**Hand-over note: drive motor for guided vehicles and conveyors**

I visited a builder of small warehouse vehicles and belt conveyors. They need a brushless DC servo motor that turns a wheel or pulley directly. They would take 20,000 a year.

**Output**
- 450 W at 3000 rpm from a 48 V battery, and at least 2.8 N m for short starts.
- Shaft load: 220 N sideways, 20 mm from the mounting face, with 60 N pushing toward the motor. Jams can put 4.3 N m on the shaft.
- With the power off, people must be able to push the vehicle by hand.
- 20,000 running hours without bearing service.

**What it fits**
- The plate is drilled for NEMA 34: an 86 mm square flange, four M5 screws on a 69.6 mm square and a 73 mm pilot. The screws are driven from the motor's side with a straight key.
- Their wheels have a 14 mm bore and take a 5 x 5 x 25 mm key. The shaft must end 35 mm from the mounting face.
- A removable panel stands 110 mm behind the mounting face. The motor and the bends of its leads must stay in front of it.
- Mass: 3 kg at most.

**Their drive**
- It is a three-phase bridge, giving 15 A continuously and 30 A at peak.
- It supplies 5 V and reads three on/off position signals, 120 electrical degrees apart. Nobody on their line will adjust the timing.
- Power and signals have separate keyed plugs.

**Surroundings**
- Indoors, up to 40 °C, with dust and lint but no water: IP40.
- Leads get tugged when a vehicle is serviced. The pull must not reach the joints inside.

# The design

**1. What the brief asks of the shaft and the winding**

- Rated torque is 450 W / 314 rad/s = 1.43 N m.
- The front bearing's middle lies 7.5 mm behind the mounting face and the rear one's at 72 mm. The 220 N load, 27.5 mm ahead of the front bearing, gives 220 x 92 / 64.5 = 314 N there and 94 N at the rear.
- A jam puts 4.3 N m / 7 mm = 614 N on the key. Over 20 mm of straight flank and 2 mm of height that is 15 MPa.

**2. The stack is the housing**

The mounting screws limit the body. Their heads reach in to 45 mm from the axis, so a round tube could be about 89 mm across. With 3 mm walls it leaves 3.8 mm of yoke behind the slots. With twelve slots and eight poles the yoke carries 0.58 of a tooth's flux, so a 6.5 mm tooth wants 3.75 mm. A tube would just serve, but it is one more part and one more joint for heat to cross.

I leave the tube out. Laminations 86 mm square are clamped between two bells by four M4 x 65 screws. The yoke is at least 5.5 mm, and heat leaves from the painted steel and through the flange. Corner flutes leave 5.8 mm round each mounting screw's axis, against a head radius of 4.25 mm.

**3. Twelve teeth, one coil on each**

A distributed winding has heads that span several slots and cross each other. One coil per tooth keeps the heads within about 8.5 mm of the stack.

- Each coil has 12 turns of 1.4 mm wire, and four coils in series make a phase. I estimate 13 V per 1000 rpm, so 39 V at full speed, which leaves 9 V for the winding's own drop.
- The torque constant is estimated at 0.11 N m/A with warm magnets. Rated torque takes 13 A and 30 A gives 3.3 N m.
- The winder's needle is 2.4 mm, so the slot mouth is 3 mm. Eight turns lie in the first layer and four in the second. A fifth would narrow the lane to 2.3 mm and stop the needle. The price is a slot only about 30% full of copper.

**4. A rotor that times itself**

Eight NdFeB arcs, 3 mm thick and 33 degrees wide, sit between ribs on the core under a 0.3 mm stainless sleeve. The air gap is 0.5 mm. At 3000 rpm a magnet pulls outward with 0.0106 kg x 0.0206 m x 314² = 22 N, which epoxy and sleeve share.

A tab in the core's bore runs in a shaft slot in line with the keyway. A second slot in the shaft's tail takes a pin, which also enters a notch in an eight-pole sensing ring. Rotor poles and sensing poles therefore line up without adjustment.

An encoder would give signals that this drive cannot read. Sensing the main magnets would put the sensors among the coil heads. Three Hall latches, 60 degrees apart round the separate ring, give the three signals: 60 degrees is 240 electrical degrees, the same spacing as 120 in the other order.

**5. Shaft and bearings**

The shaft is C45. At the 14.4 mm snap-ring groove, bending is 220 N x 22 mm / 293 mm³ = 17 MPa before the notch effect. Even a notch factor of 5 makes that only 85 MPa, and C45 endures about 250 MPa in rotating bending. Torsion at the keyway, on an 11 mm core, is about 16 MPa.

A 6202 locates the shaft at the front, nearest the load. A 6201 slides in the rear bell against a 50 N wave washer, which takes up the stack's ±0.25 mm. With a catalogue rating of about 7.7 kN, the front bearing's fatigue life is (7700/314)³ million turns, or about 80,000 h at 3000 rpm.

**6. Centring a 0.5 mm gap**

The end sheets are rounded to 96 mm across and ground after welding. Eight lips on each bell fit over them with 0.04 mm play. The lips are 1.25 mm high and the step 1.5 mm, so the bells bear on their seats and not on the lips. In the front bell, the bearing pocket and stack seat are bored first; the pilot and mounting face are turned from that bore.

**7. Leads out of the side**

The body ends 96.5 mm behind the mounting face, 13.5 mm short of the panel. A rear exit needs a 1.5 mm lip, a 9.5 mm bend and half a lead, 12.5 mm in all, which leaves 1 mm. So the leads turn inside the rear bell and leave sideways.

A split NBR grommet closes the notch. Behind it, two nylon jaws bite 0.25 mm into each jacket and hook on lugs of the bell. One cover squeezes both.

**8. How the pieces are made at 20,000 a year**

- Bells and cover: die-cast A380, drafted, with 0.5 mm of stock on the flat faces that are turned.
- Stator and rotor sheets: 0.5 mm M400-50A from progressive dies. The stator is welded in eight outside grooves; the rotor sheets interlock in the die.
- Insulators: moulded glass-filled PA66. Clamp jaws: moulded glass-filled PA6. Hall holder: moulded glass-filled PBT.
- Slot liners, wedges and label: die-cut PET film; the liners are folded hot.
- Grommet halves: compression-moulded NBR.
- Shaft: turned, knurled, milled and ground.
- Balance rings: stamped brass. Sensing hub: turned brass. Sleeve: cut from drawn tube.
- Connection and Hall boards: etched FR4.
- Bought: magnets, sensing ring, latches, bearings, circlips, wave washer, key, pin, screws, Hall socket and plugs.

**9. Order of assembly**

1. Stack the stator to height, weld it and grind the spigots.
2. Fit liners and insulators, wind the coils and slide in the wedges.
3. Solder on the connection board with its phase leads; varnish.
4. Press the front balance ring and rotor pack on the shaft. Bond the magnets, add the second ring and the sleeve, balance, and press on the rear bearing.
5. Fit the front bearing and its circlip in the bell. Press in the rotor in the open and add the snap ring.
6. Lower the stator over the rotor on guide rods, because the magnets pull it sideways.
7. Add the rear bell with its washer, then the tie screws.
8. Fit the Hall unit, sensing magnet, lower jaw and grommet half, Hall plug, upper halves and cover.
9. Fit the outside plugs, key and label.

With the panel off, the Hall unit can be reached under the cover while the motor stays in place. The tie screws' heads lie in the mounting face, so anything deeper means taking the motor off its plate.

**10. Check against the brief**

| Target | Verdict |
|---|---|
| 450 W, 3000 rpm, 48 V | 13 A of 15 A by estimate; to be tested |
| 2.8 N m briefly | 3.3 N m at 30 A by estimate; to be tested |
| 220 N, 60 N, 4.3 N m | shaft 85 of 250 MPa with its notch, key 15 of about 100 MPa; thrust play open, see below; to be tested |
| Free when unpowered | direct drive, no brake; cogging estimated near 5% of rated torque, or 0.07 N m; to be tried on a vehicle, with a drive that leaves the phases open when off |
| 20,000 h | fatigue life met by calculation; grease life to be tested |
| NEMA 34, straight key | met: 86, 69.6 and 73 mm as drawn; at the flange's cove 5.0 mm is free round each screw's axis, for a 4.25 mm head radius |
| 14 mm shaft, 5 mm key, 35 mm | met |
| 110 mm to the panel | met: 96.5 mm, leads leave ahead of that |
| 3 kg | estimated 2.7 kg; to be weighed |
| Drive signals, no adjustment | met if the drive's inputs have pull-up resistors: three open-collector latches, clocked by one pin; the resistors are still to be confirmed by the builder |
| Separate keyed plugs | met |
| 40 °C | winding estimated 43 K warmer on a metal plate; to be tested |
| IP40 | to be tested; the front relies on the bearing's shield |
| Tugged leads | clamp takes the pull; to be tested |

Weak spots that remain:

- The wave washer gives 36 to 64 N over the tolerances. A 60 N push can overcome it, and the shaft then moves back by the bore circlip's 0.1 mm play and the bearing's own. Before release, the washer must become stiff enough to give over 60 N at its loosest, or the builder must agree to the play.
- The grommet's lip stands 1.2 mm outside the 86 mm square. I have to ask whether that side is free.
- The front bearing can only be changed with a press.

design.py (build123d, millimetres) builds the pieces and their assembly, and ends with product, the parts list, where each made piece names the folder of its shop programs. Its other words: bodies: what moves as one, the first standing still; joins: how the copies of a body hold; joints: a tree, each at 0 in the pose drawn; flexible: thin and springy; cables: drawn only; order: each copy with the way it comes from, and how far; show: about six seconds of the product at work; stands: false if it is held, hung or bolted down; mounted: what a wall, door or bench holds; in_place: wound, tied or threaded where it sits; carries: the load of its use; yearly: how many are made in a year; spec: the ratings, loads, sizes and flows of such a product; drives: what moves each axis. Part 1 of 2:

FILE: design.py
"""Brushless DC motor, 86 mm frame, 48 V, 450 W, 3000 rpm, 12 slots and 8 poles, with Hall sensors.

Pieces are drawn with the motor's axis along z, the shaft toward -z, +x toward the lead exit and +y up.
"""

import functools
import math

from build123d import *


# Frame section, shared by bells and stack
frame = 86
flute_at, flute_r = 28.5, 7.5  # corner flutes, which clear the mounting screws
horn_r = 1.5  # edges beside the flutes
tie_at = (24, 38)  # one of four tie screws, a quarter turn apart
tie_d, tie_length, tie_hole_d = 4, 65, 4.5
spigot_d, spigot_deep, spigot_play = 96, 1.5, 0.04  # the bells' lips centre on the stack's stepped and ground ends
lip_play = 0.25  # the lips end short of the step, so that the bells bear on their seats with thin strip too
lip_high = spigot_deep - lip_play

# Die castings
wall = 2.8
draft_out, draft_in = 1, 2
room_r, cast_r, seat_fillet = 2.5, 1, 0.55  # inside corners
stock = 0.5  # left on faces that are machined
lead_in = 0.4
tap_drill, pitch = {3: 2.5, 4: 3.3}, {3: 0.5, 4: 0.7}
rib_t, rib_count = 2, 8

# Front bell; z = 0 is the mounting face
flange_t, flange_r, flange_edge_r = 10, 6, 0.5
front_horn_r = 2.5  # rounder beside the flutes than the stack is
mount_pitch, mount_d, mount_sink_d = 69.6, 5.5, 6.5  # NEMA 34
pilot_d, pilot_high = 73, 2  # NEMA 34 pilot, h7
dish_d, dish_deep = 68, 0.7
shaft_hole_d = 21
tie_bore_d, tie_bore_deep = 7.5, 8
front_length = 22.5
front_floor, front_rib_top = 3, 11
front_boss_d, front_boss_top = 43, 18
front_relief_d = 29  # the pocket's floor touches the outer ring only
front_tie_boss_d = 9.6

# Bearings (bore, outside, width, inner ring's outside) and what holds them
front_bearing = (15, 35, 11, 21.4)  # 6202-2Z
rear_bearing = (12, 32, 10, 18.4)  # 6201-2Z
ball_d, front_bearing_at = 6, 2
journal_press, pocket_slide = 0.01, 0.02  # k5 journals; the rear outer ring slides
shaft_clip_groove_d, shaft_clip_groove_w, shaft_clip_t, shaft_clip_w = 14.4, 1.3, 1.2, 1.75  # snap ring SW 15, without lugs: it passes the shaft hole
bore_clip_groove_d, bore_clip_groove_w, bore_clip_t = 37, 1.6, 1.5  # DIN 472, 35
wave_d, wave_bore, wave_t, wave_high = 31.6, 26.4, 0.4, 1.6  # 3.0 high when free, 50 N as fitted, 36 to 64 N over the tolerances of stack and bells

# Stator core
stack, stack_tolerance = 40, 0.25  # both cores are stacked to height under the press, with more sheets of thin strip and fewer of thick
sheet_t = 0.5
sheet_count = round(stack / sheet_t)
end_sheets = round(spigot_deep / sheet_t)
groove_pitch, groove_w, groove_deep = 30, 2.5, 1  # the stack is welded along these
slots, bore_d = 12, 46
needle_w, needle_play = 2.4, 0.3  # the winder's needle, which passes each slot from mouth to floor
tooth_w, slot_mouth = 6.5, needle_w + 2 * needle_play
slot_top, slot_floor, slot_top_r, slot_floor_r = 24.6, 37.3, 0.5, 1
peg_at, peg_angle, peg_hole_d, peg_d, peg_long = 41, 30, 2.5, 2.2, 2.5  # four pegs clock each insulator, outside the flux's way

# Insulation and winding
liner_t, liner_proud = 0.25, 1
wedge_t, wedge_w, wedge_r = 0.35, 5.4, 1
insulator_d, insulator_bore, insulator_t, insulator_high, insulator_draft = 78.8, 46.2, 1.3, 6.5, 0.5
liner_play = 0.3  # round each liner, in the insulators' openings
saddle_high, guard_w, guard_t, ear_w = 4.25, 8.2, 1.2, 4.4
wire_d, enamel = 1.4, 0.05  # one enamelled wire, 1.5 over all
wire_pitch = 1.52
layer_turns = (8, 4)  # 13 V for each 1000 rpm when cold; the short second layer leaves the needle a lane as wide as the slot's mouth
coil_outer, coil_tail, tail_point = 36.4, 11, 0.5
layer_y = [tooth_w / 2 + liner_t + enamel + wire_d / 2 + k * wire_pitch for k in (0, 1)]
coil_ends = [(coil_outer, -layer_y[0]), (coil_outer, layer_y[0])]  # start, finish
fork_from, fork_to, fork_w, fork_gap = 35.8, 38.5, 4.8, wire_d + enamel  # a fork pinches each coil end upright under its hole in the board
board_t, ring_board_at = 1.6, 8
ring_board_d, ring_board_bore, coil_hole_d, lead_hole_d = insulator_d, 41, 1.7, 2.1
board_peg_at, board_peg_angles, board_peg_high = 37.1, (120, 270), 4.7  # unevenly spaced, and taller than the coil ends
phases = "UVW"  # from the tooth on +x, four times round; in this sequence the shaft turns clockwise, seen from its end

# Rotor
poles, air_gap = 8, 0.5
sleeve_t, glue_line = 0.3, 0.1
rotor_d = bore_d - 2 * air_gap
magnet_t, magnet_arc = 3, 33  # this arc leaves the least cogging with twelve slots
magnet_length = stack - 2 * stack_tolerance  # on the shortest core, the rear ring still clears the magnets
core_d = rotor_d - 2 * (sleeve_t + magnet_t + 2 * glue_line)
core_rib_w, core_rib_high, core_rib_r = 3.7, 0.8, 0.3  # ribs space the magnets and drive them
core_hole_d, core_hole_at = 4, 12.5
interlock_d, interlock_high, interlock_press = 2, 0.25, 0.02  # half-sheared pegs lock the sheets into one pack in the die
core_key_w, core_key_at, core_key_play, core_slot_floor = 4, 7, 0.1, 6.8  # a tab in the bore sets a north pole in line with the keyway
knurl_d, knurl_press = 17, 0.07
balance_d, balance_t = 44, 2.5

# Rear bell; z = 0 is its seat on the stack
rear_length = 28.5
web_from, web_to = 16, 19  # wall between the winding and the sensor room
rear_bearing_at, rear_boss_d, rear_boss_from = 4.5, 38.5, 4
rear_pocket_floor = rear_bearing_at + rear_bearing[2] + wave_high
tail_hole_d = 16
rear_tie_boss_d, tie_thread_deep, tie_drill_deep = 8, 12.5, 14.5
room_inset, rebate_inset = 3.5, 2.1
window_at, window_size = (25.5, -2.5), (9, 15)  # for the phase leads
notch_w = 24  # for the grommet
small_d, small_hole_d = 3, 3.4  # M3 screws of board and cover
post_d, post_top = 6, 21.5
cover_screw_at, cover_screw_length, board_screw_length = (34, 17.5), 8, 6  # two cover screws flank cable clamp and grommet
lug_from, lug_t, lug_top = 10.5, 2, 26  # two lugs take the cable clamp's pull

# Rear cover
cover_t, cover_play = 2, 0.3
dome_d, dome_high, dome_r, dome_draft = 68, 5.5, 3, 10
cover_seat = rear_length - cover_t

# Stations along the axis, from the mounting face
stack_end = front_length + stack
front_bearing_end = front_bearing_at + front_bearing[2]

# Shaft; z = 0 is the mounting face
shaft_out, shaft_d, shoulder_at = 35, 14, -5.5  # 14 h6
key_w, key_length, keyway_deep, keyway_end = 5, 25, 3, -7  # DIN 6885 A 5 x 5 x 25
keyway_w, keyway_angle = key_w - 0.03, -55  # 5 P9
centre_d, tail_centre_d = 2.5, 4.8  # 60 degree centres
collar_d, collar_end = 20, front_length - balance_t
knurl_end, rear_shoulder_d = stack_end + balance_t, 16.4
rear_shoulder_at = stack_end + rear_bearing_at
rear_journal_end = rear_shoulder_at + rear_bearing[2] + 1
tail_d, tail_end = 10, 89
hub_screw_d, hub_screw_length, tail_thread_deep, tail_drill_deep = 4, 8, 8, 11

# Position sensing
ring_d, ring_bore, ring_high, ring_play = 26, 20, 6, 0.1
hub_flange_d, hub_flange_t, hub_wall, hub_play = 23, 1, 2, 0.03
hub_high = ring_high + hub_flange_t
hub_pin_d, hub_pin_length, hub_pin_from, hub_pin_z = 2, 8, 3.5, 2.3  # one pin clocks shaft, hub and ring: the ring's poles lie in line with the rotor's
tail_slot_w, tail_slot_long, tail_slot_floor = hub_pin_d + 0.05, 5, 3.2
hall_angles, hall_phases = (-60, 0, 60), "WVU"  # each latch stands 240 electrical degrees past its phase's teeth: U is high while the back EMF from U to V is positive
hall_at, hall_size, hall_leg, hall_leg_pitch, hall_hole_d = 14.9, (1.5, 4.1, 3), 0.4, 1.27, 0.75
hall_board_d, hall_board_bore, hall_board_edge, hall_board_turn = 64, 27, -3, 180
board_screw_r, board_screw_angles, board_hole_d = 27, (-45, 0, 45), 3.2
holder_from, holder_to, holder_arc, holder_t, holder_wall = 13.7, 17.6, 75, 1.5, 1.2
holder_peg_r, holder_peg_angles, holder_peg_d, holder_peg_hole_d = 16, (-30, 30), 1.8, 2
socket_at, socket_size, socket_pitch, socket_pins_back = -24.3, (7.6, 11.9, 4.8), 2, 6.25  # JST PH, five ways
plug_size, plug_collar, plug_out, plug_grip = (6.85, 10.5, 3.4), (1, 11.8, 4.5), 2, 0.04  # the socket's cheeks grip the plug

# Leads and their way out
lead_d, lead_x, lead_ys, lead_bend_r = 3, 23, (-6.5, -2.5, 1.5), 9.5
signal_d, signal_y = 4, 6
grommet_lip, grommet_high, grommet_w = 1.5, 4.4, 25  # the cover squeezes two halves from 8.8 to 7.5
exit_z = (web_to + cover_seat) / 2
clamp_size, clamp_high, clamp_play, clamp_flare = (7, 26), exit_z - web_to, 0.4, 0.2
clamp_teeth, clamp_pitch, clamp_bite, clamp_land = 3, 1.8, 0.25, 0.4  # ridges in each groove bite into the lead's jacket
power_plug_size, power_plug_pitch, power_plug_at = (22, 20, 8), 6, (64, 64)
signal_plug_size, signal_plug_at = (12, 14.5, 6), (64, 84)

# Rating label
label_size, label_r, label_t, label_at = (47, 20), 1.5, 0.1, 77

UP = (Align.CENTER, Align.CENTER, Align.MIN)
DOWN = (Align.CENTER, Align.CENTER, Align.MAX)


def turned(point, angle):
    """A point of the section, turned about the axis."""
    c, s = math.cos(math.radians(angle)), math.sin(math.radians(angle))
    return (point[0] * c - point[1] * s, point[0] * s + point[1] * c)


def fourfold(point):
    return [turned(point, 90 * k) for k in range(4)]


def lean(length, angle):
    return length * math.tan(math.radians(angle))


def frame_outline(inset=0, corner_r=horn_r):
    """The square with its four fluted corners."""
    side, cutter = frame - 2 * inset, 40
    with BuildSketch() as outline:
        Rectangle(side, side)
        with GridLocations(2 * flute_at + cutter, 2 * flute_at + cutter, 2, 2):
            RectangleRounded(cutter + 2 * inset, cutter + 2 * inset, flute_r + inset, mode=Mode.SUBTRACT)
        fillet([v for v in outline.vertices() if max(abs(v.X), abs(v.Y)) > side / 2 - 0.01], corner_r)
    return outline.sketch


def cornered(corners):
    """A face through (x, y, radius) corners."""
    with BuildSketch() as face:
        Polygon(*[corner[:2] for corner in corners], align=None)
        for x, y, radius in corners:
            if radius:
                fillet(face.vertices().sort_by_distance((x, y, 0))[0], radius)
    return face.sketch


def drafted(outline, start, end, angle):
    """An outline drawn from z = start to end, its sides leaning in by the draft angle, or out if that is negative."""
    with BuildPart() as body:
        with BuildSketch(Plane.XY.offset(start)):
            add(outline)
        extrude(amount=end - start)
        draft([face for face in body.faces() if abs(face.normal_at().Z) < 0.01], Plane.XY.offset(start), angle if end > start else -angle)
    return body.part


def round_body(points, rounds=()):
    """A body of revolution through (r, z) points; rounds: (index of a point, radius)."""
    with BuildPart() as body:
        with BuildSketch(Plane.XZ) as section:
            Polygon(*points, align=None)
            for k, radius in rounds:
                fillet(section.vertices().sort_by_distance((*points[k], 0))[0], radius)
        revolve(axis=Axis.Z)
    return body.part


def cast_boss(d, root, top, angle=draft_in):
    """A drafted boss, d across at its top, that blends into the floor at root."""
    way = math.copysign(1, top - root)
    foot = d / 2 + lean(abs(top - root), angle)
    points = [(0, top), (d / 2, top), (foot, root), (foot + 1.5 * cast_r, root), (foot + 1.5 * cast_r, root - way * stock), (0, root - way * stock)]
    return round_body(points, [(2, cast_r)])


def core_pin(d, mouth, tip, angle=draft_in, tip_r=0):
    """The hole that a tapered core pin leaves, d across at its mouth."""
    return round_body([(0, mouth), (d / 2, mouth), (d / 2 - lean(abs(tip - mouth), angle), tip), (0, tip)], [(2, tip_r)] if tip_r else [])


def cast_room(inset, mouth, floor, tie_boss_d=0):
    """The drafted hollow of a bell, which follows its outline; the tie screws' bosses blend into its wall."""
    with BuildSketch() as outline:
        add(frame_outline(inset, room_r))
        if tie_boss_d:
            with Locations(*tie_holes):
                Circle(tie_boss_d / 2, mode=Mode.SUBTRACT)
            fillet([v for v in outline.vertices() if any(abs(math.dist((v.X, v.Y), point) - tie_boss_d / 2) < 0.01 for point in tie_holes)], room_r)
    with BuildPart() as room:
        add(drafted(outline.sketch, mouth, floor, draft_in))
        fillet(room.faces().sort_by(Axis.Z)[0 if floor < mouth else -1].edges(), cast_r)
    return room.part


def cast_ribs(start, root, top, angles):
    """Ribs from a bearing boss out to the wall, blended into the floor at root."""
    foot, under = rib_t / 2 + lean(abs(top - root), draft_in), root - math.copysign(stock, top - root)
    side = [(rib_t / 2, top, 0), (foot, root, 0.8 * cast_r), (foot + cast_r, root, 0), (foot + cast_r, under, 0)]
    with BuildPart() as rib:
        extrude(Plane.YZ.offset(start) * cornered(side + [(-y, z, r) for y, z, r in side[::-1]]), amount=frame / 2 + 1 - start, dir=(1, 0, 0))
    with BuildPart() as ribs:
        with Locations(*[Rot(Z=angle) for angle in angles]):
            add(rib.part)
    return ribs.part


def drilled(d, mouth, deep, thread_d, thread_deep):
    """A blind tapped hole along z, with the drill's point; deep is negative for a hole toward -z."""
    way = math.copysign(1, deep)
    point = lean(d / 2, 20)
    return round_body([(0, mouth), (thread_d / 2, mouth), (thread_d / 2, mouth + way * thread_deep), (d / 2, mouth + way * thread_deep), (d / 2, mouth + deep), (0, mouth + deep + way * point)])


mount_holes = fourfold((mount_pitch / 2, mount_pitch / 2))
tie_holes = fourfold(tie_at)
cover_holes = [(x * cover_screw_at[0], y * cover_screw_at[1]) for x, y in ((1, 1), (-1, 1), (-1, -1), (1, -1))]
board_holes = [turned((board_screw_r, 0), angle) for angle in board_screw_angles]
board_posts = [turned(point, hall_board_turn) for point in board_holes]
rib_angles = [360 / rib_count * (k + 0.5) for k in range(rib_count)]
seat_r = (spigot_d + spigot_play) / 2


# ---------------------------------------------------------------- housing


def flute_cove():
    """The blend from one flute's wall into the back of the flange."""
    back, end = lean(flange_t, draft_out), frame / 2 - front_horn_r
    foot, sunk = flute_at - back, 0.02  # it starts just inside both faces
    with BuildPart() as cove:
        with BuildLine() as way:
            FilletPolyline((end, foot, flange_t), (foot, foot, flange_t), (foot, end, flange_t), radius=flute_r + back)
        with BuildSketch(Plane.YZ.offset(end)):
            with Locations((foot + cast_r - 2 * sunk, flange_t + cast_r - sunk)):
                Rectangle(2 * cast_r, 2 * cast_r, align=Align.MAX)
                Circle(cast_r, mode=Mode.SUBTRACT)
        sweep(path=way.wire())
    return cove.part


@functools.cache
def front_bell_casting():
    top = front_length + lip_high + stock
    seat = front_length + stock
    pocket_r = front_bearing[1] / 2 - 0.3
    with BuildSketch() as flange:
        RectangleRounded(frame, frame, flange_r)
    with BuildPart() as skin:
        add(drafted(flange.sketch, 0, flange_t, draft_out))
        fillet(skin.faces().sort_by(Axis.Z)[-1].edges(), flange_edge_r)
        add(drafted(frame_outline(0, front_horn_r), 0, top, draft_out))
        with PolarLocations(0, 4):
            add(flute_cove())
    with BuildPart() as bell:
        add(skin.part)
        add(cast_room(wall, seat, front_floor, front_tie_boss_d), mode=Mode.SUBTRACT)
        add(cast_boss(front_boss_d, front_floor, front_boss_top))
        add(cast_ribs(front_boss_d / 2 - 1, front_floor, front_rib_top, rib_angles))
        add(skin.part, mode=Mode.INTERSECT)
        add(core_pin(spigot_d - stock, top, seat, 10), mode=Mode.SUBTRACT)  # leaves eight lips
        extrude(flange.sketch, amount=-stock)
        add(cast_boss(pilot_d + 2 * stock, -stock, -stock - pilot_high, 8))
        add(round_body([(0, -pilot_high - stock), (dish_d / 2 + 0.2, -pilot_high - stock), (dish_d / 2 - 0.3, dish_deep - pilot_high), (0, dish_deep - pilot_high)], [(2, seat_fillet)]), mode=Mode.SUBTRACT)
        # bearing pocket, its relief and the shaft hole, as cored
        floor, relief = front_bearing_at + stock, front_bearing_at - stock
        add(round_body([(0, front_boss_top), (pocket_r, front_boss_top), (pocket_r - lean(front_boss_top - floor, draft_in), floor), (front_relief_d / 2 + 0.3, floor), (front_relief_d / 2, relief),
                        (shaft_hole_d / 2 - 0.3, relief), (shaft_hole_d / 2 - 0.7, -pilot_high), (0, -pilot_high)], [(2, seat_fillet), (4, seat_fillet)]), mode=Mode.SUBTRACT)
        with Locations(*mount_holes):
            add(core_pin(mount_d - 0.5, flange_t, -stock, 3), mode=Mode.SUBTRACT)
        with Locations(*tie_holes):
            add(core_pin(tie_bore_d - 0.5, -stock, tie_bore_deep - stock, 3, seat_fillet), mode=Mode.SUBTRACT)
            add(core_pin(tie_hole_d - 0.4, seat, tie_bore_deep + 3, 3, seat_fillet), mode=Mode.SUBTRACT)
    return bell.part


def make_front_bell():
    pocket_r, lips = front_bearing[1] / 2, front_length + lip_high
    groove_end = front_bearing_end + bore_clip_groove_w
    with BuildPart() as bell:
        add(front_bell_casting())
        # mounting face and pilot, turned bright after painting
        add(round_body([(0, -5), (frame, -5), (frame, 0), (pilot_d / 2, 0), (pilot_d / 2, lead_in - pilot_high), (pilot_d / 2 - lead_in, -pilot_high), (0, -pilot_high)]), mode=Mode.SUBTRACT)
        # lips and seat for the stack
        add(round_body([(0, lips + 5), (frame, lips + 5), (frame, lips), (seat_r + lead_in, lips), (seat_r, lips - lead_in), (seat_r, front_length), (0, front_length)]), mode=Mode.SUBTRACT)
        # 35 H7 pocket with its circlip groove, and the shaft hole
        add(round_body([(0, front_boss_top + lead_in), (pocket_r + 2 * lead_in, front_boss_top + lead_in), (pocket_r, front_boss_top - lead_in), (pocket_r, groove_end), (bore_clip_groove_d / 2, groove_end),
                        (bore_clip_groove_d / 2, front_bearing_end), (pocket_r, front_bearing_end), (pocket_r, front_bearing_at), (shaft_hole_d / 2, front_bearing_at), (shaft_hole_d / 2, -pilot_high), (0, -pilot_high)]), mode=Mode.SUBTRACT)
        with Locations(Plane(origin=(0, 0, 0), x_dir=(1, 0, 0), z_dir=(0, 0, -1))):
            with Locations(*mount_holes):
                CounterSinkHole(mount_d / 2, mount_sink_d / 2, flange_t + 1, 90)
        with Locations(*tie_holes):
            Cylinder(tie_bore_d / 2, tie_bore_deep, align=UP, mode=Mode.SUBTRACT)
            Cylinder(tie_hole_d / 2, lips, align=UP, mode=Mode.SUBTRACT)
    return bell.part


def clamp_lug(side):
    """A rib from a cover screw's boss toward the leads; the cable clamp's jaws slide down on it."""
    x, y = cover_screw_at
    with BuildSketch() as outline:
        with Locations((x, side * (lug_from + y) / 2)):
            SlotOverall(y - lug_from, lug_t, rotation=90)
    with BuildPart() as lug:
        add(drafted(outline.sketch, lug_top, web_to - stock, -draft_in))
        chamfer(lug.faces().sort_by(Axis.Z)[-1].edges(), lead_in)
    return lug.part


@functools.cache
def rear_bell_casting():
    pocket_r = rear_bearing[1] / 2 - 0.3
    with BuildPart() as skin:
        add(drafted(frame_outline(), 0, rear_length, draft_out))
        fillet(skin.faces().sort_by(Axis.Z)[-1].edges(), 0.5)
        with BuildSketch():
            add(frame_outline())
        extrude(amount=-lip_high - stock)
    with BuildPart() as bell:
        add(skin.part)
        # winding side
        add(cast_room(wall, -stock, web_from, rear_tie_boss_d), mode=Mode.SUBTRACT)
        add(cast_boss(rear_boss_d, web_from, rear_boss_from))
        add(cast_ribs(rear_boss_d / 2 - 1, web_from, web_from - 3, rib_angles[1:3] + rib_angles[-3:-1]))  # clear of the window and the posts
        # sensor side
        add(cast_room(room_inset, cover_seat, web_to), mode=Mode.SUBTRACT)
        add(drafted(frame_outline(rebate_inset), rear_length, cover_seat, draft_in), mode=Mode.SUBTRACT)
        with Locations(*cover_holes):
            add(cast_boss(post_d, web_to, cover_seat))
        with Locations(*board_posts):
            add(cast_boss(post_d, web_to, post_top, 6))
        for side in (-1, 1):
            add(clamp_lug(side))
        add(skin.part, mode=Mode.INTERSECT)
        add(core_pin(spigot_d - stock, -lip_high - stock, -stock, 10), mode=Mode.SUBTRACT)  # leaves eight lips
        floor = rear_pocket_floor - stock
        add(round_body([(0, rear_boss_from), (pocket_r, rear_boss_from), (pocket_r - lean(floor - rear_boss_from, draft_in), floor), (tail_hole_d / 2 + 0.35, floor), (tail_hole_d / 2, web_to), (0, web_to)], [(2, seat_fillet)]), mode=Mode.SUBTRACT)
        with Locations(*tie_holes):
            add(core_pin(3.1, -stock, 8, 2), mode=Mode.SUBTRACT)
        with BuildSketch(Plane.XY.offset(web_from)):
            with Locations(window_at):
                RectangleRounded(*window_size, 3)
        extrude(amount=web_to - web_from, taper=6, mode=Mode.SUBTRACT)
        with BuildSketch(Plane.YZ.offset(frame / 2 - room_inset - 2)):
            high = rear_length - web_to
            Polygon((-notch_w / 2, web_to), (notch_w / 2, web_to), (notch_w / 2 + lean(high, draft_in), rear_length), (-notch_w / 2 - lean(high, draft_in), rear_length), align=None)
        extrude(amount=room_inset + 3, mode=Mode.SUBTRACT)
    return bell.part


def make_rear_bell():
    pocket_r = (rear_bearing[1] + pocket_slide) / 2
    with BuildPart() as bell:
        add(rear_bell_casting())
        # lips and seat for the stack
        add(round_body([(0, -5), (frame, -5), (frame, -lip_high), (seat_r + lead_in, -lip_high), (seat_r, lead_in - lip_high), (seat_r, 0), (0, 0)]), mode=Mode.SUBTRACT)
        # 32 H7 pocket
        add(round_body([(0, rear_boss_from - lead_in), (pocket_r + 2 * lead_in, rear_boss_from - lead_in), (pocket_r, rear_boss_from + lead_in), (pocket_r, rear_pocket_floor), (0, rear_pocket_floor)]), mode=Mode.SUBTRACT)
        with Locations(*tie_holes):
            add(drilled(tap_drill[tie_d], 0, tie_drill_deep, tie_d, tie_thread_deep), mode=Mode.SUBTRACT)
        with Locations(*[(*point, web_from) for point in cover_holes + board_posts]):
            Cylinder(small_d / 2, cover_seat - web_from, align=UP, mode=Mode.SUBTRACT)
    return bell.part


def make_rear_cover():
    """A lid in the rear bell's rebate; between two of its screws it presses cable clamp and grommet shut."""
    with BuildPart() as cover:
        with BuildSketch():
            add(frame_outline(rebate_inset + cover_play))
            Rectangle(frame / 2 - lean(rear_length, draft_out), notch_w, align=(Align.MIN, Align.CENTER))
            with Locations(*cover_holes):
                Circle(small_hole_d / 2, mode=Mode.SUBTRACT)
        extrude(amount=cover_t)
        top = cover_t + dome_high
        toe = dome_d / 2 + cast_r
        add(round_body([(0, 0), (toe, 0), (toe, cover_t), (dome_d / 2, cover_t), (dome_d / 2 - lean(dome_high, dome_draft), top), (0, top)], [(3, cast_r), (4, dome_r)]))
        inside = dome_d / 2 - cover_t
        add(round_body([(0, 0), (inside + lean(cover_t, dome_draft), 0), (inside - lean(dome_high - cover_t, dome_draft), dome_high), (0, dome_high)], [(2, dome_r - cover_t)]), mode=Mode.SUBTRACT)
    return cover.part


grommet_inside = frame / 2 - room_inset - lean(cover_seat - web_to, draft_in)
grommet_outside = frame / 2 - lean(web_to, draft_out)
grommet_holes = [(y, lead_d) for y in lead_ys] + [(signal_y, signal_d)]


def make_grommet():
    """One of two like halves, so that leads with their plugs can be laid in; lips on both sides of the wall keep it in the notch."""
    thick = grommet_outside - grommet_inside
    with BuildPart() as grommet:
        with BuildSketch():
            RectangleRounded(thick + 2 * grommet_lip, grommet_w + 2 * grommet_lip, 0.6)
            with GridLocations(0, grommet_w + 10, 1, 2):
                Rectangle(thick, 10, mode=Mode.SUBTRACT)
        extrude(amount=grommet_high)
        with BuildSketch(Plane.YZ):
            for y, d in grommet_holes:
                with Locations((y, grommet_high)):
                    Circle(d / 2)
        extrude(amount=thick + grommet_lip, both=True, mode=Mode.SUBTRACT)
    return grommet.part


def clamp_groove(d):
    """The room for one lead, along z: flared at both ends, with ridges between."""
    r, end = d / 2, clamp_size[0] / 2
    ridge = [(r, -clamp_land / 2 - clamp_bite), (r - clamp_bite, -clamp_land / 2), (r - clamp_bite, clamp_land / 2), (r, clamp_land / 2 + clamp_bite)]
    ridges = [(radius, z + (k - (clamp_teeth - 1) / 2) * clamp_pitch) for k in range(clamp_teeth) for radius, z in ridge]
    mouth = [(r, end - 4 * clamp_flare), (r + clamp_flare, end), (0, end)]
    return round_body([(radius, -z) for radius, z in mouth[::-1]] + ridges + mouth)


def make_cable_clamp():
    """One of two like jaws between the rear bell's web and the cover; its notched ends hook on the bell's lugs."""
    with BuildSketch() as outline:
        RectangleRounded(*clamp_size, 0.8)
        with GridLocations(0, 2 * (lug_from - clamp_play) + clamp_size[0], 1, 2):
            SlotOverall(clamp_size[0], lug_t + 2 * clamp_play, rotation=90, mode=Mode.SUBTRACT)
    with BuildPart() as jaw:
        add(drafted(outline.sketch, 0, clamp_high, draft_out))
        for y, d in grommet_holes:
            with Locations(Pos(0, y, clamp_high) * Rot(Y=90)):
                add(clamp_groove(d), mode=Mode.SUBTRACT)
    return jaw.part


def make_label():
    with BuildPart() as label:
        with BuildSketch():
            RectangleRounded(*label_size, label_r)
        extrude(amount=label_t)
    return label.part


# ---------------------------------------------------------------- stator

slot_pitch = 360 / slots
slot_angles = [slot_pitch * (k + 0.5) for k in range(slots)]
tooth_angles = [slot_pitch * k for k in range(slots)]
peg_holes = fourfold(turned((peg_at, 0), peg_angle))
board_pegs = [turned((board_peg_at, 0), angle) for angle in board_peg_angles]


def slot_half(x):
    """Half a slot's width at x from the axis, between parallel-sided teeth."""
    half = math.radians(slot_pitch / 2)
    return (x * math.sin(half) - tooth_w / 2) / math.cos(half)


def slot_corners(play=0):
    """(x, y, radius) round a slot that lies along +x, larger all round by play; its mouth runs on into the bore."""
    top, floor, mouth, flank = slot_top - play, slot_floor + play, slot_mouth / 2 + play, play / math.cos(math.radians(slot_pitch / 2))
    side = [(bore_d / 2 - 1, mouth, 0), (top, mouth, 0), (top, slot_half(top) + flank, slot_top_r + play), (floor, slot_half(floor) + flank, slot_floor_r + play)]
    return [(x, -y, r) for x, y, r in side] + side[::-1]


def groove_corners(middle):
    """(x, y, radius) round a weld groove in the +x side."""
    edge, floor = frame / 2, frame / 2 - groove_deep
    return [(edge, middle - groove_w / 2, 0), (floor, middle - groove_w / 2 + 0.3, 0.4), (floor, middle + groove_w / 2 - 0.3, 0.4), (edge, middle + groove_w / 2, 0)]


def stator_section():
    with BuildSketch() as section:
        add(frame_outline())
        with PolarLocations(0, 4):
            for side in (-1, 1):
                add(cornered(groove_corners(side * groove_pitch / 2)[::-1]), mode=Mode.SUBTRACT)
        Circle(bore_d / 2, mode=Mode.SUBTRACT)
        with PolarLocations(0, slots, slot_angles[0]):
            add(cornered(slot_corners()), mode=Mode.SUBTRACT)
        with Locations(*tie_holes):
            Circle(tie_hole_d / 2, mode=Mode.SUBTRACT)
        with Locations(*peg_holes):
            Circle(peg_hole_d / 2, mode=Mode.SUBTRACT)
    return section.sketch


def make_stator_lamination():
    with BuildPart() as sheet:
        extrude(stator_section(), amount=sheet_t, dir=(0, 0, 1))
    return sheet.part


def make_end_lamination():
    """Three at each end of the stack form the spigot that a bell centres on."""
    with BuildPart() as sheet:
        with BuildSketch():
            add(stator_section())
            Circle(spigot_d / 2, mode=Mode.INTERSECT)
        extrude(amount=sheet_t, dir=(0, 0, 1))
    return sheet.part


@functools.cache
def insulator_openings():
    """The room that an insulator leaves over each slot: play round the liner, and a lead-in for the liner's end."""
    with BuildPart() as opening:
        add(drafted(cornered(slot_corners(liner_play + lead_in)), 0, lead_in, 45))
        add(drafted(cornered(slot_corners(liner_play)), lead_in, insulator_high, insulator_draft))
    with BuildPart() as openings:
        with PolarLocations(0, slots, slot_angles[0]):
            add(opening.part)
    return openings.part


def arch(wide, high):
    with BuildSketch() as outline:
        SlotOverall(2 * high, wide, rotation=90)
        Rectangle(2 * wide, high, align=(Align.CENTER, Align.MAX), mode=Mode.SUBTRACT)
    return outline.sketch


def insulator(wall_high, *more):
    """Covers one end of the core: a rounded saddle and a guard on each tooth, and an outer wall."""
    outer, inner = insulator_d / 2, insulator_bore / 2
    root, slant = outer - insulator_t, lean(wall_high - insulator_t, insulator_draft)
    saddle_from, saddle_to = inner + guard_t / 2, outer - insulator_t / 2
    with BuildSketch() as guard:
        Circle(inner + guard_t)
        Circle(inner, mode=Mode.SUBTRACT)
        Rectangle(outer, guard_w, align=(Align.MIN, Align.CENTER), mode=Mode.INTERSECT)
    with BuildPart() as tooth:
        extrude(Plane.YZ.offset(saddle_from) * arch(tooth_w, saddle_high), amount=saddle_to - saddle_from, dir=(1, 0, 0))
        add(drafted(guard.sketch, insulator_t, insulator_high, insulator_draft))
    with BuildPart() as hollow:
        extrude(Plane.YZ.offset(slot_top + 0.5) * arch(tooth_w - 2 * (liner_play + insulator_t), saddle_high - insulator_t), amount=slot_floor - slot_top, dir=(1, 0, 0))
    with BuildPart() as body:
        with BuildSketch():
            Circle(outer)
            with PolarLocations(outer, 4, peg_angle):  # ears for the pegs
                SlotCenterToCenter(2 * (peg_at - outer), ear_w)
            Circle(inner, mode=Mode.SUBTRACT)
        extrude(amount=insulator_t, dir=(0, 0, 1))
        add(round_body([(outer, insulator_t), (outer - slant, wall_high), (root + slant, wall_high), (root, insulator_t)]))
        with PolarLocations(0, slots):
            add(tooth.part)
        for feature in more:
            add(feature)
        with PolarLocations(0, slots):
            add(hollow.part, mode=Mode.SUBTRACT)
        add(insulator_openings(), mode=Mode.SUBTRACT)
        with Locations(*peg_holes):
            Cone(peg_d / 2 - 0.15, peg_d / 2, peg_long, align=DOWN)
    return body.part


def make_end_insulator():
    return insulator(insulator_high)


def make_lead_insulator():
    """The rear insulator: the needle draws each coil end into a fork on its wall, and two pegs centre and clock the connection board."""
    long, middle = fork_to - fork_from, (fork_from + fork_to) / 2
    with BuildSketch() as fork:
        with Locations((middle, layer_y[0])):
            Rectangle(long, fork_w)
        with Locations((coil_outer - long / 2, layer_y[0])):
            SlotCenterToCenter(long, fork_gap, mode=Mode.SUBTRACT)
        fillet(fork.vertices().group_by(Axis.X)[0], lead_in)
    with BuildPart() as forks:
        with PolarLocations(0, slots), GridLocations(0, 2 * layer_y[0], 1, 2), Locations((0, -layer_y[0])):
            add(drafted(fork.sketch, ring_board_at, insulator_t, -insulator_draft))
    with BuildSketch() as post:
        with Locations((middle, 0)):
            Rectangle(long, fork_w)
    top = ring_board_at + board_peg_high
    with BuildPart() as pegs:
        with Locations(*[Rot(Z=angle) for angle in board_peg_angles]):
            add(drafted(post.sketch, ring_board_at, insulator_t, -insulator_draft))
        with Locations(*board_pegs):
            add(round_body([(0, ring_board_at), (peg_d / 2, ring_board_at), (peg_d / 2 - lean(board_peg_high, insulator_draft), top - 1), (peg_d / 4, top), (0, top)]))
    return insulator(ring_board_at, forks.part, pegs.part)


liner_length = stack + 2 * liner_proud


def liner_corners(depth):
    """(x, y, radius) from a tooth tip to the slot's floor, at this depth into the film."""
    top, floor, flank = slot_top + depth, slot_floor - depth, depth / math.cos(math.radians(slot_pitch / 2))
    return [(top, slot_mouth / 2, 0), (top, slot_half(top) - flank, slot_top_r - depth), (floor, slot_half(floor) - flank, slot_floor_r - depth)]


def make_slot_liner():
    """Film folded to the slot's floor, flanks and tooth tips."""
    side = liner_corners(liner_t)[::-1] + liner_corners(0)
    with BuildPart() as liner:
        extrude(cornered(side + [(x, -y, r) for x, y, r in side[::-1]]), amount=liner_length, dir=(0, 0, 1))
    return liner.part


def make_slot_wedge():
    with BuildPart() as wedge:
        with BuildSketch():
            RectangleRounded(liner_length, wedge_w, wedge_r)
        extrude(amount=wedge_t)
    return wedge.part


def coil_legs():
    """(start, end) of the wire's straight runs beside a tooth on +x: the first layer from the slot's floor inward, the second back over its outer half; both ends are at the rear."""
    rows = [coil_outer - k * wire_pitch for k in range(layer_turns[0])]
    turns = [(x, layer_y[0]) for x in rows[1:]] + [(x, layer_y[1]) for x in rows[layer_turns[1]:0:-1]]
    places = [coil_ends[0], *[(x, side * y) for x, y in turns for side in (1, -1)], coil_ends[1]]
    over, levels = saddle_high - tooth_w / 2 - liner_t, [stack + coil_tail]
    for (_, y), (_, on) in zip(places, places[1:]):
        rise = over + abs(y + on)  # a head that changes layer stands one wire higher
        levels.append(-rise if y < 0 else stack + rise)
    levels.append(stack + coil_tail)
    return [(Vector(*place, start), Vector(*place, end)) for place, start, end in zip(places, levels, levels[1:])]


def make_coil():
    """Needle-wound on its tooth; both ends are cut to a point, stripped and tinned."""
    legs = coil_legs()
    with BuildPart() as coil:
        with BuildLine() as way:
            for (start, end), (onward, _) in zip(legs, legs[1:]):
                Line(start, end)
                TangentArc(end, onward, tangent=end - start)
            Line(*legs[-1])
        with BuildSketch(Plane(origin=legs[0][0], z_dir=(0, 0, -1))):
            Circle(wire_d / 2)
        sweep(path=way.wire())
        chamfer(coil.edges().group_by(Axis.Z)[-1], tail_point)
    return coil.part


def make_connection_board():
    """Joins the coil ends into three strings of four and a star point, and takes the phase leads."""
    with BuildPart() as board:
        with BuildSketch():
            Circle(ring_board_d / 2)
            Circle(ring_board_bore / 2, mode=Mode.SUBTRACT)
            with Locations(*[turned(end, angle) for angle in tooth_angles for end in coil_ends]):
                Circle(coil_hole_d / 2, mode=Mode.SUBTRACT)
            with Locations(*[(lead_x, y) for y in lead_ys]):
                Circle(lead_hole_d / 2, mode=Mode.SUBTRACT)
            with Locations(*board_pegs):
                Circle(peg_hole_d / 2, mode=Mode.SUBTRACT)
        extrude(amount=board_t)
    return board.part


# ---------------------------------------------------------------- rotor


def shaft_profile():
    """(r, z) along the shaft's outside, from the output end to the tail."""
    out, front, collar = shaft_d / 2, (front_bearing[0] + journal_press) / 2, collar_d / 2
    knurl, shoulder, rear, tail = (knurl_d + knurl_press) / 2, rear_shoulder_d / 2, (rear_bearing[0] + journal_press) / 2, (tail_d - hub_play) / 2
    c = lead_in
    return [(out - c, -shaft_out), (out, c - shaft_out), (out, shoulder_at), (front - c, shoulder_at), (front, shoulder_at + c),
            (front, front_bearing_end), (collar - c, front_bearing_end), (collar, front_bearing_end + c), (collar, collar_end),
            (knurl, collar_end), (knurl, knurl_end), (shoulder, knurl_end + 1), (shoulder, rear_shoulder_at),
            (rear, rear_shoulder_at), (rear, rear_journal_end - c), (rear - c, rear_journal_end),
            (tail, rear_journal_end), (tail, tail_end - c), (tail - c, tail_end)]


# (floor, width, open end, round end) of the slots for key, rotor core and hub pin, all in one line
core_slot_w = core_key_w + core_key_play
shaft_slots = [(shaft_d / 2 - keyway_deep, keyway_w, -shaft_out - key_w, keyway_end), (core_slot_floor, core_slot_w, rear_shoulder_at + key_w, front_length - core_slot_w / 2),
               (tail_slot_floor, tail_slot_w, tail_end + key_w, tail_end - tail_slot_long)]


def make_shaft():
    with BuildPart() as shaft:
        add(round_body([(0, -shaft_out), *shaft_profile(), (0, tail_end)]))
        with BuildSketch(Plane.XY.offset(front_bearing_at)):  # circlip groove
            Circle(front_bearing[0])
            Circle(shaft_clip_groove_d / 2, mode=Mode.SUBTRACT)
        extrude(amount=-shaft_clip_groove_w, mode=Mode.SUBTRACT)
        for floor, wide, start, end in shaft_slots:
            with BuildSketch(Plane.YZ.offset(floor)):
                with Locations((0, (start + end) / 2)):
                    SlotOverall(abs(end - start), wide, rotation=90)
            extrude(amount=key_w, mode=Mode.SUBTRACT)
        with Locations((0, 0, -shaft_out)):  # centre hole, 60 degrees
            Cone(centre_d / 2, 0, centre_d / 2 / lean(1, 30), align=UP, mode=Mode.SUBTRACT)
        with Locations((0, 0, tail_end)):
            Cone(0, tail_centre_d / 2, tail_centre_d / 2 / lean(1, 30), align=DOWN, mode=Mode.SUBTRACT)
        add(drilled(tap_drill[hub_screw_d], tail_end, -tail_drill_deep, hub_screw_d, tail_thread_deep), mode=Mode.SUBTRACT)
    return shaft.part


pole_angles = [360 / poles * k for k in range(poles)]


interlocks = fourfold(turned((core_hole_at, 0), 45))


def rotor_section():
    with BuildSketch() as section:
        Circle(core_d / 2)
        with PolarLocations(core_d / 2, poles, pole_angles[1] / 2):
            RectangleRounded(2 * core_rib_high, core_rib_w, core_rib_r)
        Circle(knurl_d / 2, mode=Mode.SUBTRACT)
        with Locations((knurl_d / 2, 0)):
            RectangleRounded(knurl_d - 2 * core_key_at, core_key_w, core_rib_r)
        with PolarLocations(core_hole_at, 4):
            Circle(core_hole_d / 2, mode=Mode.SUBTRACT)
    return section.sketch


def make_rotor_lamination():
    """Its four pegs are pressed into the pits of the next sheet as it is blanked."""
    with BuildPart() as sheet:
        extrude(rotor_section(), amount=sheet_t, dir=(0, 0, 1))
        with Locations(*interlocks):
            Cylinder(interlock_d / 2, interlock_high, align=UP, mode=Mode.SUBTRACT)
            with Locations((0, 0, sheet_t)):
                Cylinder((interlock_d + interlock_press) / 2, interlock_high, align=UP)
    return sheet.part


def make_rotor_end_lamination():
    """The sheet that parts one pack from the next: pierced where the others have pegs."""
    with BuildPart() as sheet:
        extrude(rotor_section(), amount=sheet_t, dir=(0, 0, 1))
        with Locations(*interlocks):
            Cylinder(interlock_d / 2, sheet_t, align=UP, mode=Mode.SUBTRACT)
    return sheet.part


def make_magnet():
    """Magnetised radially, north pole outward."""
    with BuildPart() as magnet:
        with BuildSketch(Plane.XZ.rotated((0, 0, -magnet_arc / 2))):
            with Locations((core_d / 2 + glue_line + magnet_t / 2, glue_line + magnet_length / 2)):  # seated against the front ring
                Rectangle(magnet_t, magnet_length)
        revolve(axis=Axis.Z, revolution_arc=magnet_arc)
    return magnet.part


def make_south_magnet():
    """The same arc, south pole outward."""
    return make_magnet()


def plain_ring(outside, bore, high):
    with BuildPart() as ring:
        with BuildSketch():
            Circle(outside / 2)
            Circle(bore / 2, mode=Mode.SUBTRACT)
        extrude(amount=high)
    return ring.part


def make_rotor_sleeve():
    return plain_ring(rotor_d, rotor_d - 2 * sleeve_t, stack)


def make_balance_ring():
    return plain_ring(balance_d, knurl_d, balance_t)


# ---------------------------------------------------------------- position sensing


def hub_profile():
    """(r, z) along the hub's outside, from the flange to the screw's seat."""
    seat = (ring_bore - ring_play) / 2
    return [(hub_flange_d / 2, 0), (hub_flange_d / 2, hub_flange_t), (seat, hub_flange_t), (seat, hub_high - lead_in), (seat - lead_in, hub_high)]


def make_sensing_hub():
    """A cap on the shaft's tail, clocked by its pin and held on by its screw."""
    floor = hub_high - hub_wall
    with BuildPart() as hub:
        add(round_body([*hub_profile(), (tie_hole_d / 2, hub_high), (tie_hole_d / 2, floor), (tail_d / 2, floor), (tail_d / 2, lead_in), (tail_d / 2 + lead_in, 0)]))
        with BuildSketch(Plane.YZ):
            with Locations((0, hub_pin_z)):
                Circle(hub_pin_d / 2)
        extrude(amount=ring_bore, mode=Mode.SUBTRACT)
    return hub.part


def make_sensing_ring():
    """The notch in its bore lies in the middle of a north pole and takes the hub's pin."""
    with BuildPart() as ring:
        add(plain_ring(ring_d, ring_bore, ring_high))
        Box(hub_pin_from + hub_pin_length + 2 * ring_play, hub_pin_d + ring_play, 2 * (hub_pin_z - hub_flange_t), align=(Align.MIN, Align.CENTER, Align.MIN), mode=Mode.SUBTRACT)
    return ring.part


hall_legs = [(hall_at, k * hall_leg_pitch) for k in (-1, 0, 1)]
holder_pegs = [turned((holder_peg_r, 0), angle) for angle in holder_peg_angles]
socket_pins = [(hall_board_edge + socket_pins_back, socket_at + k * socket_pitch) for k in range(-2, 3)]


def make_hall_board():
    with BuildPart() as board:
        with BuildSketch():
            Circle(hall_board_d / 2)
            Circle(hall_board_bore / 2, mode=Mode.SUBTRACT)
            with Locations((hall_board_edge, 0)):
                Rectangle(hall_board_d, hall_board_d, align=(Align.MIN, Align.CENTER), mode=Mode.INTERSECT)
            with Locations(*board_holes):
                Circle(board_hole_d / 2, mode=Mode.SUBTRACT)
            with Locations(*holder_pegs):
                Circle(holder_peg_hole_d / 2, mode=Mode.SUBTRACT)
            with Locations(*socket_pins, *[turned(leg, angle) for angle in hall_angles for leg in hall_legs]):
                Circle(hall_hole_d / 2, mode=Mode.SUBTRACT)
        extrude(amount=board_t)
    return board.part


def make_hall_holder():
    """An arc with three pockets that keep the sensors upright and open toward the ring."""
    thick, wide, high = hall_size
    back = hall_at + thick / 2 + glue_line
    with BuildPart() as holder:
        with BuildSketch(Plane.XZ.rotated((0, 0, -holder_arc))):
            with Locations(((holder_from + holder_to) / 2, holder_t / 2)):
                Rectangle(holder_to - holder_from, holder_t)
        revolve(axis=Axis.Z, revolution_arc=2 * holder_arc)
        with Locations(*[Rot(Z=angle) for angle in hall_angles]):
            with Locations((back + holder_wall, 0, holder_t)):
                Box(thick + holder_wall + 0.3, wide + 2 * holder_wall, high - 0.3, align=(Align.MAX, Align.CENTER, Align.MIN))
            with Locations((back, 0, holder_t)):
                Box(2 * thick, wide + 2 * glue_line, high, align=(Align.MAX, Align.CENTER, Align.MIN), mode=Mode.SUBTRACT)
            with Locations((hall_at, 0)):
                Box(1, 2 * hall_leg_pitch + 1, holder_t, align=UP, mode=Mode.SUBTRACT)
        with Locations(*holder_pegs):
            Cone(holder_peg_d / 2 - 0.1, holder_peg_d / 2, board_t, align=DOWN)
    return holder.part


# ---------------------------------------------------------------- bought parts


def make_hall_sensor():
    with BuildPart() as sensor:
        Box(*hall_size, align=UP)
        chamfer(sensor.edges().filter_by(Axis.Z).group_by(Axis.X)[0], 0.6)
        with GridLocations(0, hall_leg_pitch, 1, 3):
            Box(hall_leg, hall_leg, holder_t + board_t + 1, align=DOWN)
    return sensor.part


def make_hall_socket():
    """Side-entry header; its mouth is at x = 0."""
    with BuildPart() as socket:
        Box(*socket_size, align=(Align.MIN, Align.CENTER, Align.MIN))
        with Locations((0, 0, socket_size[2] / 2)):
            Box(plug_size[0] - plug_out, plug_size[1] - plug_grip, plug_size[2], align=(Align.MIN, Align.CENTER, Align.CENTER), mode=Mode.SUBTRACT)
        with Locations((0, 0, socket_size[2])):  # keyway
            Box(plug_size[0] - plug_out, 3, 2, align=(Align.MIN, Align.CENTER, Align.CENTER), mode=Mode.SUBTRACT)
        with Locations(*[(socket_pins_back, y - socket_at) for _, y in socket_pins]):
            Box(0.5, 0.5, board_t + 1, align=DOWN)
    return socket.part


def make_hall_plug():
    with BuildPart() as plug:
        Box(*plug_size, align=(Align.MIN, Align.CENTER, Align.CENTER))
        Box(*plug_collar, align=(Align.MIN, Align.CENTER, Align.CENTER))
        Box(plug_size[0], 2.8, socket_size[2] / 2, align=(Align.MIN, Align.CENTER, Align.MIN))  # key
    return plug.part


def lead_plug(size, ways, pitch, contact_d):
    """A plug on flying leads, which enter at x = 0; two cut corners key it."""
    length, wide, high = size
    with BuildPart() as plug:
        Box(*size, align=(Align.MAX, Align.CENTER, Align.MIN))
        chamfer(plug.edges().filter_by(Axis.X).group_by(Axis.Z)[-1], high / 4)
        with BuildSketch(Plane.YZ.offset(-length)):
            with Locations((0, high / 2)):
                with GridLocations(pitch, 0, ways, 1):
                    Circle(contact_d / 2)
        extrude(amount=length / 2, mode=Mode.SUBTRACT)
    return plug.part


def make_power_plug():
    return lead_plug(power_plug_size, 3, power_plug_pitch, 3.5)


def make_signal_plug():
    return lead_plug(signal_plug_size, 5, 2.5, 1.4)


def make_hub_pin():
    with BuildPart() as pin:
        Cylinder(hub_pin_d / 2, hub_pin_length, align=UP)
        chamfer(pin.edges().filter_by(GeomType.CIRCLE), 0.2)
    return pin.part


def bearing_inner(bearing):
    bore, outside, wide, land = bearing
    with BuildPart() as ring:
        add(plain_ring(land, bore, wide))
        chamfer(ring.edges().filter_by(GeomType.CIRCLE).sort_by(SortBy.RADIUS)[:2], 0.5)
        with Locations((0, 0, wide / 2)):
            Torus((bore + outside) / 4, ball_d / 2 + 0.02, mode=Mode.SUBTRACT)
    return ring.part


def bearing_outer(bearing):
    bore, outside, wide, land = bearing
    rim, shield, c = outside / 2, land / 2 + 0.1, 0.5
    lip = rim - (land - bore) / 2
    side = [(lip, 0.7), (shield, 0.7), (shield, 0.3), (lip, 0.3), (lip, 0), (rim - c, 0), (rim, c)]
    with BuildPart() as ring:
        add(round_body(side + [(r, wide - z) for r, z in side[::-1]]))
        with Locations((0, 0, wide / 2)):
            Torus((bore + outside) / 4, ball_d / 2)
    return ring.part


def make_front_bearing_inner():
    return bearing_inner(front_bearing)


def make_front_bearing_outer():
    return bearing_outer(front_bearing)


def make_rear_bearing_inner():
    return bearing_inner(rear_bearing)


def make_rear_bearing_outer():
    return bearing_outer(rear_bearing)


def make_shaft_circlip():
    """Pushed on over a cone, by a sleeve."""
    gap = 3
    with BuildPart() as ring:
        add(plain_ring(shaft_clip_groove_d + 2 * shaft_clip_w, shaft_clip_groove_d, shaft_clip_t))
        Box(gap, shaft_clip_groove_d, shaft_clip_t, align=(Align.CENTER, Align.MAX, Align.MIN), mode=Mode.SUBTRACT)
    return ring.part


def make_bore_circlip():
    lug, back, hole, gap = 5.4, 3.4, 2.5, 6.8
    outer = bore_clip_groove_d / 2
    reach, across = outer - lug + hole, gap / 2 + hole
    turn = math.asin(across / reach)
    with BuildPart() as ring:
        with BuildSketch() as flat:
            Circle(outer + back)
            with Locations((0, -0.2 * back)):
                Circle(outer - 0.8 * back, mode=Mode.SUBTRACT)
            with Locations(Rot(Z=math.degrees(turn))):
                with Locations((-gap / 4, -outer)):
                    Rectangle(2 * hole + gap / 2, 2 * lug)
            mirror(about=Plane.YZ)
            Circle(outer, mode=Mode.INTERSECT)
            Rectangle(gap, 2 * outer, align=(Align.CENTER, Align.MAX), mode=Mode.SUBTRACT)
            fillet(flat.vertices(), 0.2 * back)
            with Locations(*[(side * across, -reach * math.cos(turn)) for side in (-1, 1)]):
                Circle(hole / 2, mode=Mode.SUBTRACT)
        extrude(amount=bore_clip_t)
    return ring.part


def make_wave_washer():
    wave = (wave_high - wave_t) / 2
    rims = [Edge.make_spline([(*turned((d / 2, 0), angle), wave + wave * math.cos(math.radians(3 * angle))) for angle in range(0, 360, 10)], periodic=True) for d in (wave_bore, wave_d)]
    with BuildPart() as washer:
        extrude(Face.make_surface_from_curves(*rims), amount=wave_t, dir=(0, 0, 1))
    return washer.part


def make_key():
    with BuildPart() as key:
        with BuildSketch():
            SlotOverall(key_length, key_w)
        extrude(amount=key_w)
        chamfer(key.faces().sort_by(Axis.Z)[0].edges() + key.faces().sort_by(Axis.Z)[-1].edges(), 0.3)
    return key.part


def screw_blank(d, length, head):
    """Shank toward -z; head: (r, z) round the head from its seat to its top."""
    return round_body([(0, -length), (0.38 * d, -length), (d / 2, 0.12 * d - length), (d / 2, 0), *head, (0, head[-1][1])])


def socket_screw(d, length, head, key, deep):
    with BuildPart() as screw:
        add(screw_blank(d, length, head))
        with BuildSketch(Plane.XY.offset(head[-1][1])):
            RegularPolygon(key / 2, 6, major_radius=False)
        extrude(amount=-deep, mode=Mode.SUBTRACT)
    return screw.part


def pan_screw(length):
    with BuildPart() as screw:
        add(screw_blank(small_d, length, [(2.8, 0), (2.8, 1.1), (2.4, 1.9), (1.6, 2.4)]))
        with Locations((0, 0, 2.4)):
            Box(2.8, 0.7, 1.3, align=DOWN, mode=Mode.SUBTRACT)
            Box(0.7, 2.8, 1.3, align=DOWN, mode=Mode.SUBTRACT)
    return screw.part


def make_tie_screw():
    return socket_screw(tie_d, tie_length, [(3.5, 0), (3.5, 3.6), (3.15, 4)], 3, 2.2)


def make_hub_screw():
    return socket_screw(hub_screw_d, hub_screw_length, [(3.8, 0), (3.8, 0.35), (3.45, 0.9), (2.6, 1.7), (1.55, 2.2)], 2.5, 1.3)


def make_board_screw():
    return pan_screw(board_screw_length)


def make_cover_screw():
    return pan_screw(cover_screw_length)

# ---------------------------------------------------------------- assembly

axis_high = frame / 2
MOTOR = Plane(origin=(0, 0, axis_high), x_dir=(0, 1, 0), z_dir=(1, 0, 0)).location  # the motor lies on its side, the shaft toward -x
ROTOR = MOTOR * Rot(Z=keyway_angle)
STACK = MOTOR * Pos(Z=front_length)
CORE = ROTOR * Pos(Z=front_length)
REAR = MOTOR * Pos(Z=stack_end)
HALL = REAR * Pos(Z=post_top + board_t) * Rot(Z=hall_board_turn)  # top of the Hall board
EXIT = REAR * Pos((grommet_inside + grommet_outside) / 2, 0, exit_z)
CLAMP = REAR * Pos(cover_screw_at[0], 0, exit_z)
HUB = ROTOR * Pos(Z=tail_end + hub_wall - hub_high)
end_levels = [*range(end_sheets), *range(sheet_count - end_sheets, sheet_count)]
middle_levels = range(end_sheets, sheet_count - end_sheets)

if __name__ == "__main__":
    stator_lamination, end_lamination, rotor_lamination = make_stator_lamination(), make_end_lamination(), make_rotor_lamination()
    slot_liner, slot_wedge, coil = make_slot_liner(), make_slot_wedge(), make_coil()
    magnet, south_magnet, balance_ring = make_magnet(), make_south_magnet(), make_balance_ring()
    hall_sensor, grommet, cable_clamp = make_hall_sensor(), make_grommet(), make_cable_clamp()
    tie_screw, board_screw, cover_screw = make_tie_screw(), make_board_screw(), make_cover_screw()
    assembly = Compound(children=[
        MOTOR * make_front_bell(),  # Front bell-1
        *[STACK * Pos(Z=k * sheet_t) * end_lamination for k in end_levels],  # End lamination
        *[STACK * Pos(Z=k * sheet_t) * stator_lamination for k in middle_levels],  # Stator lamination
        STACK * Rot(Z=2 * peg_angle) * Rot(X=180) * make_end_insulator(),  # End insulator-1
        REAR * make_lead_insulator(),  # Lead insulator-1
        *[STACK * Rot(Z=angle) * Pos(Z=-liner_proud) * slot_liner for angle in slot_angles],  # Slot liner
        *[STACK * Rot(Z=angle) * Pos(slot_top + liner_t, 0, stack / 2) * Rot(Y=90) * slot_wedge for angle in slot_angles],  # Slot wedge
        *[STACK * Rot(Z=angle) * coil for angle in tooth_angles],  # Coil
        REAR * Pos(Z=ring_board_at) * make_connection_board(),  # Connection board-1
        REAR * make_rear_bell(),  # Rear bell-1
        *[MOTOR * Pos(*point, tie_bore_deep) * Rot(X=180) * tie_screw for point in tie_holes],  # Tie screw
        MOTOR * Pos(Z=front_bearing_at) * make_front_bearing_outer(),  # Front bearing outer-1
        MOTOR * Pos(Z=front_bearing_end) * make_bore_circlip(),  # Bore circlip-1
        MOTOR * Pos(Z=rear_shoulder_at) * make_rear_bearing_outer(),  # Rear bearing outer-1
        REAR * Pos(Z=rear_pocket_floor - wave_high) * make_wave_washer(),  # Wave washer-1
        ROTOR * make_shaft(),  # Shaft-1
        ROTOR * Pos(shaft_d / 2 - keyway_deep, 0, keyway_end - key_length / 2) * Rot(Y=90) * make_key(),  # Key-1
        *[CORE * Pos(Z=k * sheet_t) * rotor_lamination for k in range(sheet_count - 1)],  # Rotor lamination
        CORE * Pos(Z=stack - sheet_t) * make_rotor_end_lamination(),  # Rotor end lamination-1
        *[CORE * Pos(Z=z) * balance_ring for z in (-balance_t, stack)],  # Balance ring
        *[CORE * Rot(Z=angle) * magnet for angle in pole_angles[::2]],  # Magnet
        *[CORE * Rot(Z=angle) * south_magnet for angle in pole_angles[1::2]],  # South magnet
        CORE * make_rotor_sleeve(),  # Rotor sleeve-1
        ROTOR * Pos(Z=front_bearing_at) * make_front_bearing_inner(),  # Front bearing inner-1
        ROTOR * Pos(Z=front_bearing_at - shaft_clip_t) * Rot(Z=-135) * make_shaft_circlip(),  # Shaft circlip-1
        ROTOR * Pos(Z=rear_shoulder_at) * make_rear_bearing_inner(),  # Rear bearing inner-1
        HUB * make_sensing_hub(),  # Sensing hub-1
        HUB * Pos(hub_pin_from, 0, hub_pin_z) * Rot(Y=90) * make_hub_pin(),  # Hub pin-1
        HUB * Pos(Z=hub_flange_t) * make_sensing_ring(),  # Sensing ring-1
        HUB * Pos(Z=hub_high) * make_hub_screw(),  # Hub screw-1
        HALL * Pos(Z=-board_t) * make_hall_board(),  # Hall board-1
        HALL * make_hall_holder(),  # Hall holder-1
        *[HALL * Rot(Z=angle) * Pos(hall_at, 0, holder_t) * hall_sensor for angle in hall_angles],  # Hall sensor
        HALL * Pos(hall_board_edge, socket_at) * make_hall_socket(),  # Hall socket-1
        HALL * Pos(hall_board_edge - plug_out, socket_at, socket_size[2] / 2) * make_hall_plug(),  # Hall plug-1
        *[HALL * Pos(*point) * board_screw for point in board_holes],  # Board screw
        *[EXIT * Rot(Y=angle) * Pos(Z=-grommet_high) * grommet for angle in (0, 180)],  # Grommet
        *[CLAMP * Rot(Y=angle) * Pos(Z=-clamp_high) * cable_clamp for angle in (0, 180)],  # Cable clamp
        REAR * Pos(Z=cover_seat) * make_rear_cover(),  # Rear cover-1
        *[REAR * Pos(*point, rear_length) * cover_screw for point in cover_holes],  # Cover screw
        Pos(*power_plug_at) * make_power_plug(),  # Power plug-1
        Pos(*signal_plug_at) * make_signal_plug(),  # Signal plug-1
        Pos(label_at, lean(label_at - stack_end, draft_out) - frame / 2, axis_high) * Rot(Z=draft_out) * Rot(X=90) * Rot(Z=90) * make_label(),  # Label-1
    ])


def copies(name, count):
    return [f"{name}-{k + 1}" for k in range(count)]


def made(name, material, finish, **more):
    return {name: {"folder": name.lower().replace(" ", "_"), "material": material, "finish": finish, **more}}


def tapped(d, points, start, end):
    return [{"male": False, "d": d, "pitch": pitch[d], "from": [*point, start], "to": [*point, end]} for point in points]


def rear_point(x, y, z):
    """A point of the rear bell, in the product's frame."""
    return [stack_end + z, x, axis_high + y]


BACK, FORWARD, OUT, DOWNWARD = [1, 0, 0], [-1, 0, 0], [0, 1, 0], [0, 0, -1]


def phase_lead(k, colour):
    """From the connection board, through window, clamp and grommet, down to the power plug."""
    y, lane, high = lead_ys[k], power_plug_at[1] + (k - 1) * power_plug_pitch, power_plug_size[2] / 2
    x, leaves = stack_end + exit_z, grommet_outside + grommet_lip + 0.5
    way = [(rear_point(lead_x, y, ring_board_at + board_t), BACK), (rear_point(lead_x, y, exit_z - lead_bend_r), BACK), (rear_point(lead_x + lead_bend_r, y, exit_z), OUT),
           (rear_point(leaves, y, exit_z), OUT), ([x, lane, axis_high + y - (lane - leaves)], DOWNWARD), ([x - 15, lane, high], FORWARD), ([power_plug_at[0], lane, high], FORWARD)]
    return {"d": lead_d, "finish": f"{colour} rubber", "through": [["stator", point, heading] for point, heading in way]}


def signal_cable():
    """From the Hall plug, through clamp and grommet, down to the signal plug."""
    lane, high = signal_plug_at[1], signal_plug_size[2] / 2
    x, leaves = stack_end + exit_z, grommet_outside + grommet_lip + 8
    way = [(rear_point(plug_out - hall_board_edge, -socket_at, post_top + board_t + socket_size[2] / 2), OUT), (rear_point(cover_screw_at[0] - clamp_size[0] / 2, signal_y, exit_z), OUT),
           (rear_point(leaves, signal_y, exit_z), OUT), ([x, lane, axis_high + signal_y - (lane - leaves)], DOWNWARD), ([x - 15, lane, high], FORWARD), ([signal_plug_at[0], lane, high], FORWARD)]
    return {"d": signal_d, "finish": "black rubber", "through": [["stator", point, heading] for point, heading in way]}


def put(names, way, travel):
    return {"put": [names] if isinstance(names, str) else names, "from": way, "travel": travel}


def outward(angle):
    """Away from the axis, at this angle from the keyway."""
    return [0, *turned((1, 0), keyway_angle + angle)]


end_copies = copies("End lamination", 2 * end_sheets)
stator_sheets = end_copies[:end_sheets] + copies("Stator lamination", len(middle_levels)) + end_copies[end_sheets:]
rotor_sheets = copies("Rotor lamination", sheet_count - 1) + ["Rotor end lamination-1"]
coils, liners, wedges = copies("Coil", slots), copies("Slot liner", slots), copies("Slot wedge", slots)
magnets = [name for pair in zip(copies("Magnet", poles // 2), copies("South magnet", poles // 2)) for name in pair]  # north and south in turn
sensors = copies("Hall sensor", len(hall_angles))
magnet_kind = f"arc magnet NdFeB N42SH, R22.1 x R19.1 x {magnet_length}, {magnet_arc} degrees, nickel plated, magnetised radially"
middle_sheet = stator_sheets[sheet_count // 2]
volts, rated_rpm, torque_constant = 48, 3000, 0.11  # N m for each ampere, with the magnets at 80 C
rated_torque, peak_torque = 1.43, 3.3  # at about 13 A, bolted to a metal plate, and briefly at 30 A
shock_torque = 4.3

product = {
    "name": "Brushless DC motor, 86 mm frame, 48 V, 450 W",
    "yearly": 20000,
    "pieces": {
        **made("Front bell", "aluminium A380", "black paint"),  # the turned flange face and pilot rim are bright
        **made("Rear bell", "aluminium A380", "black paint", threads=tapped(tie_d, tie_holes, 0, tie_thread_deep) + tapped(small_d, cover_holes, cover_seat, web_from) + tapped(small_d, board_posts, post_top, web_from)),
        **made("Rear cover", "aluminium A380", "black paint"),
        **made("Stator lamination", "electrical steel M400-50A", "#2c2d2f paint"),  # only the outside of the stack is painted
        **made("End lamination", "electrical steel M400-50A", "#2c2d2f paint"),
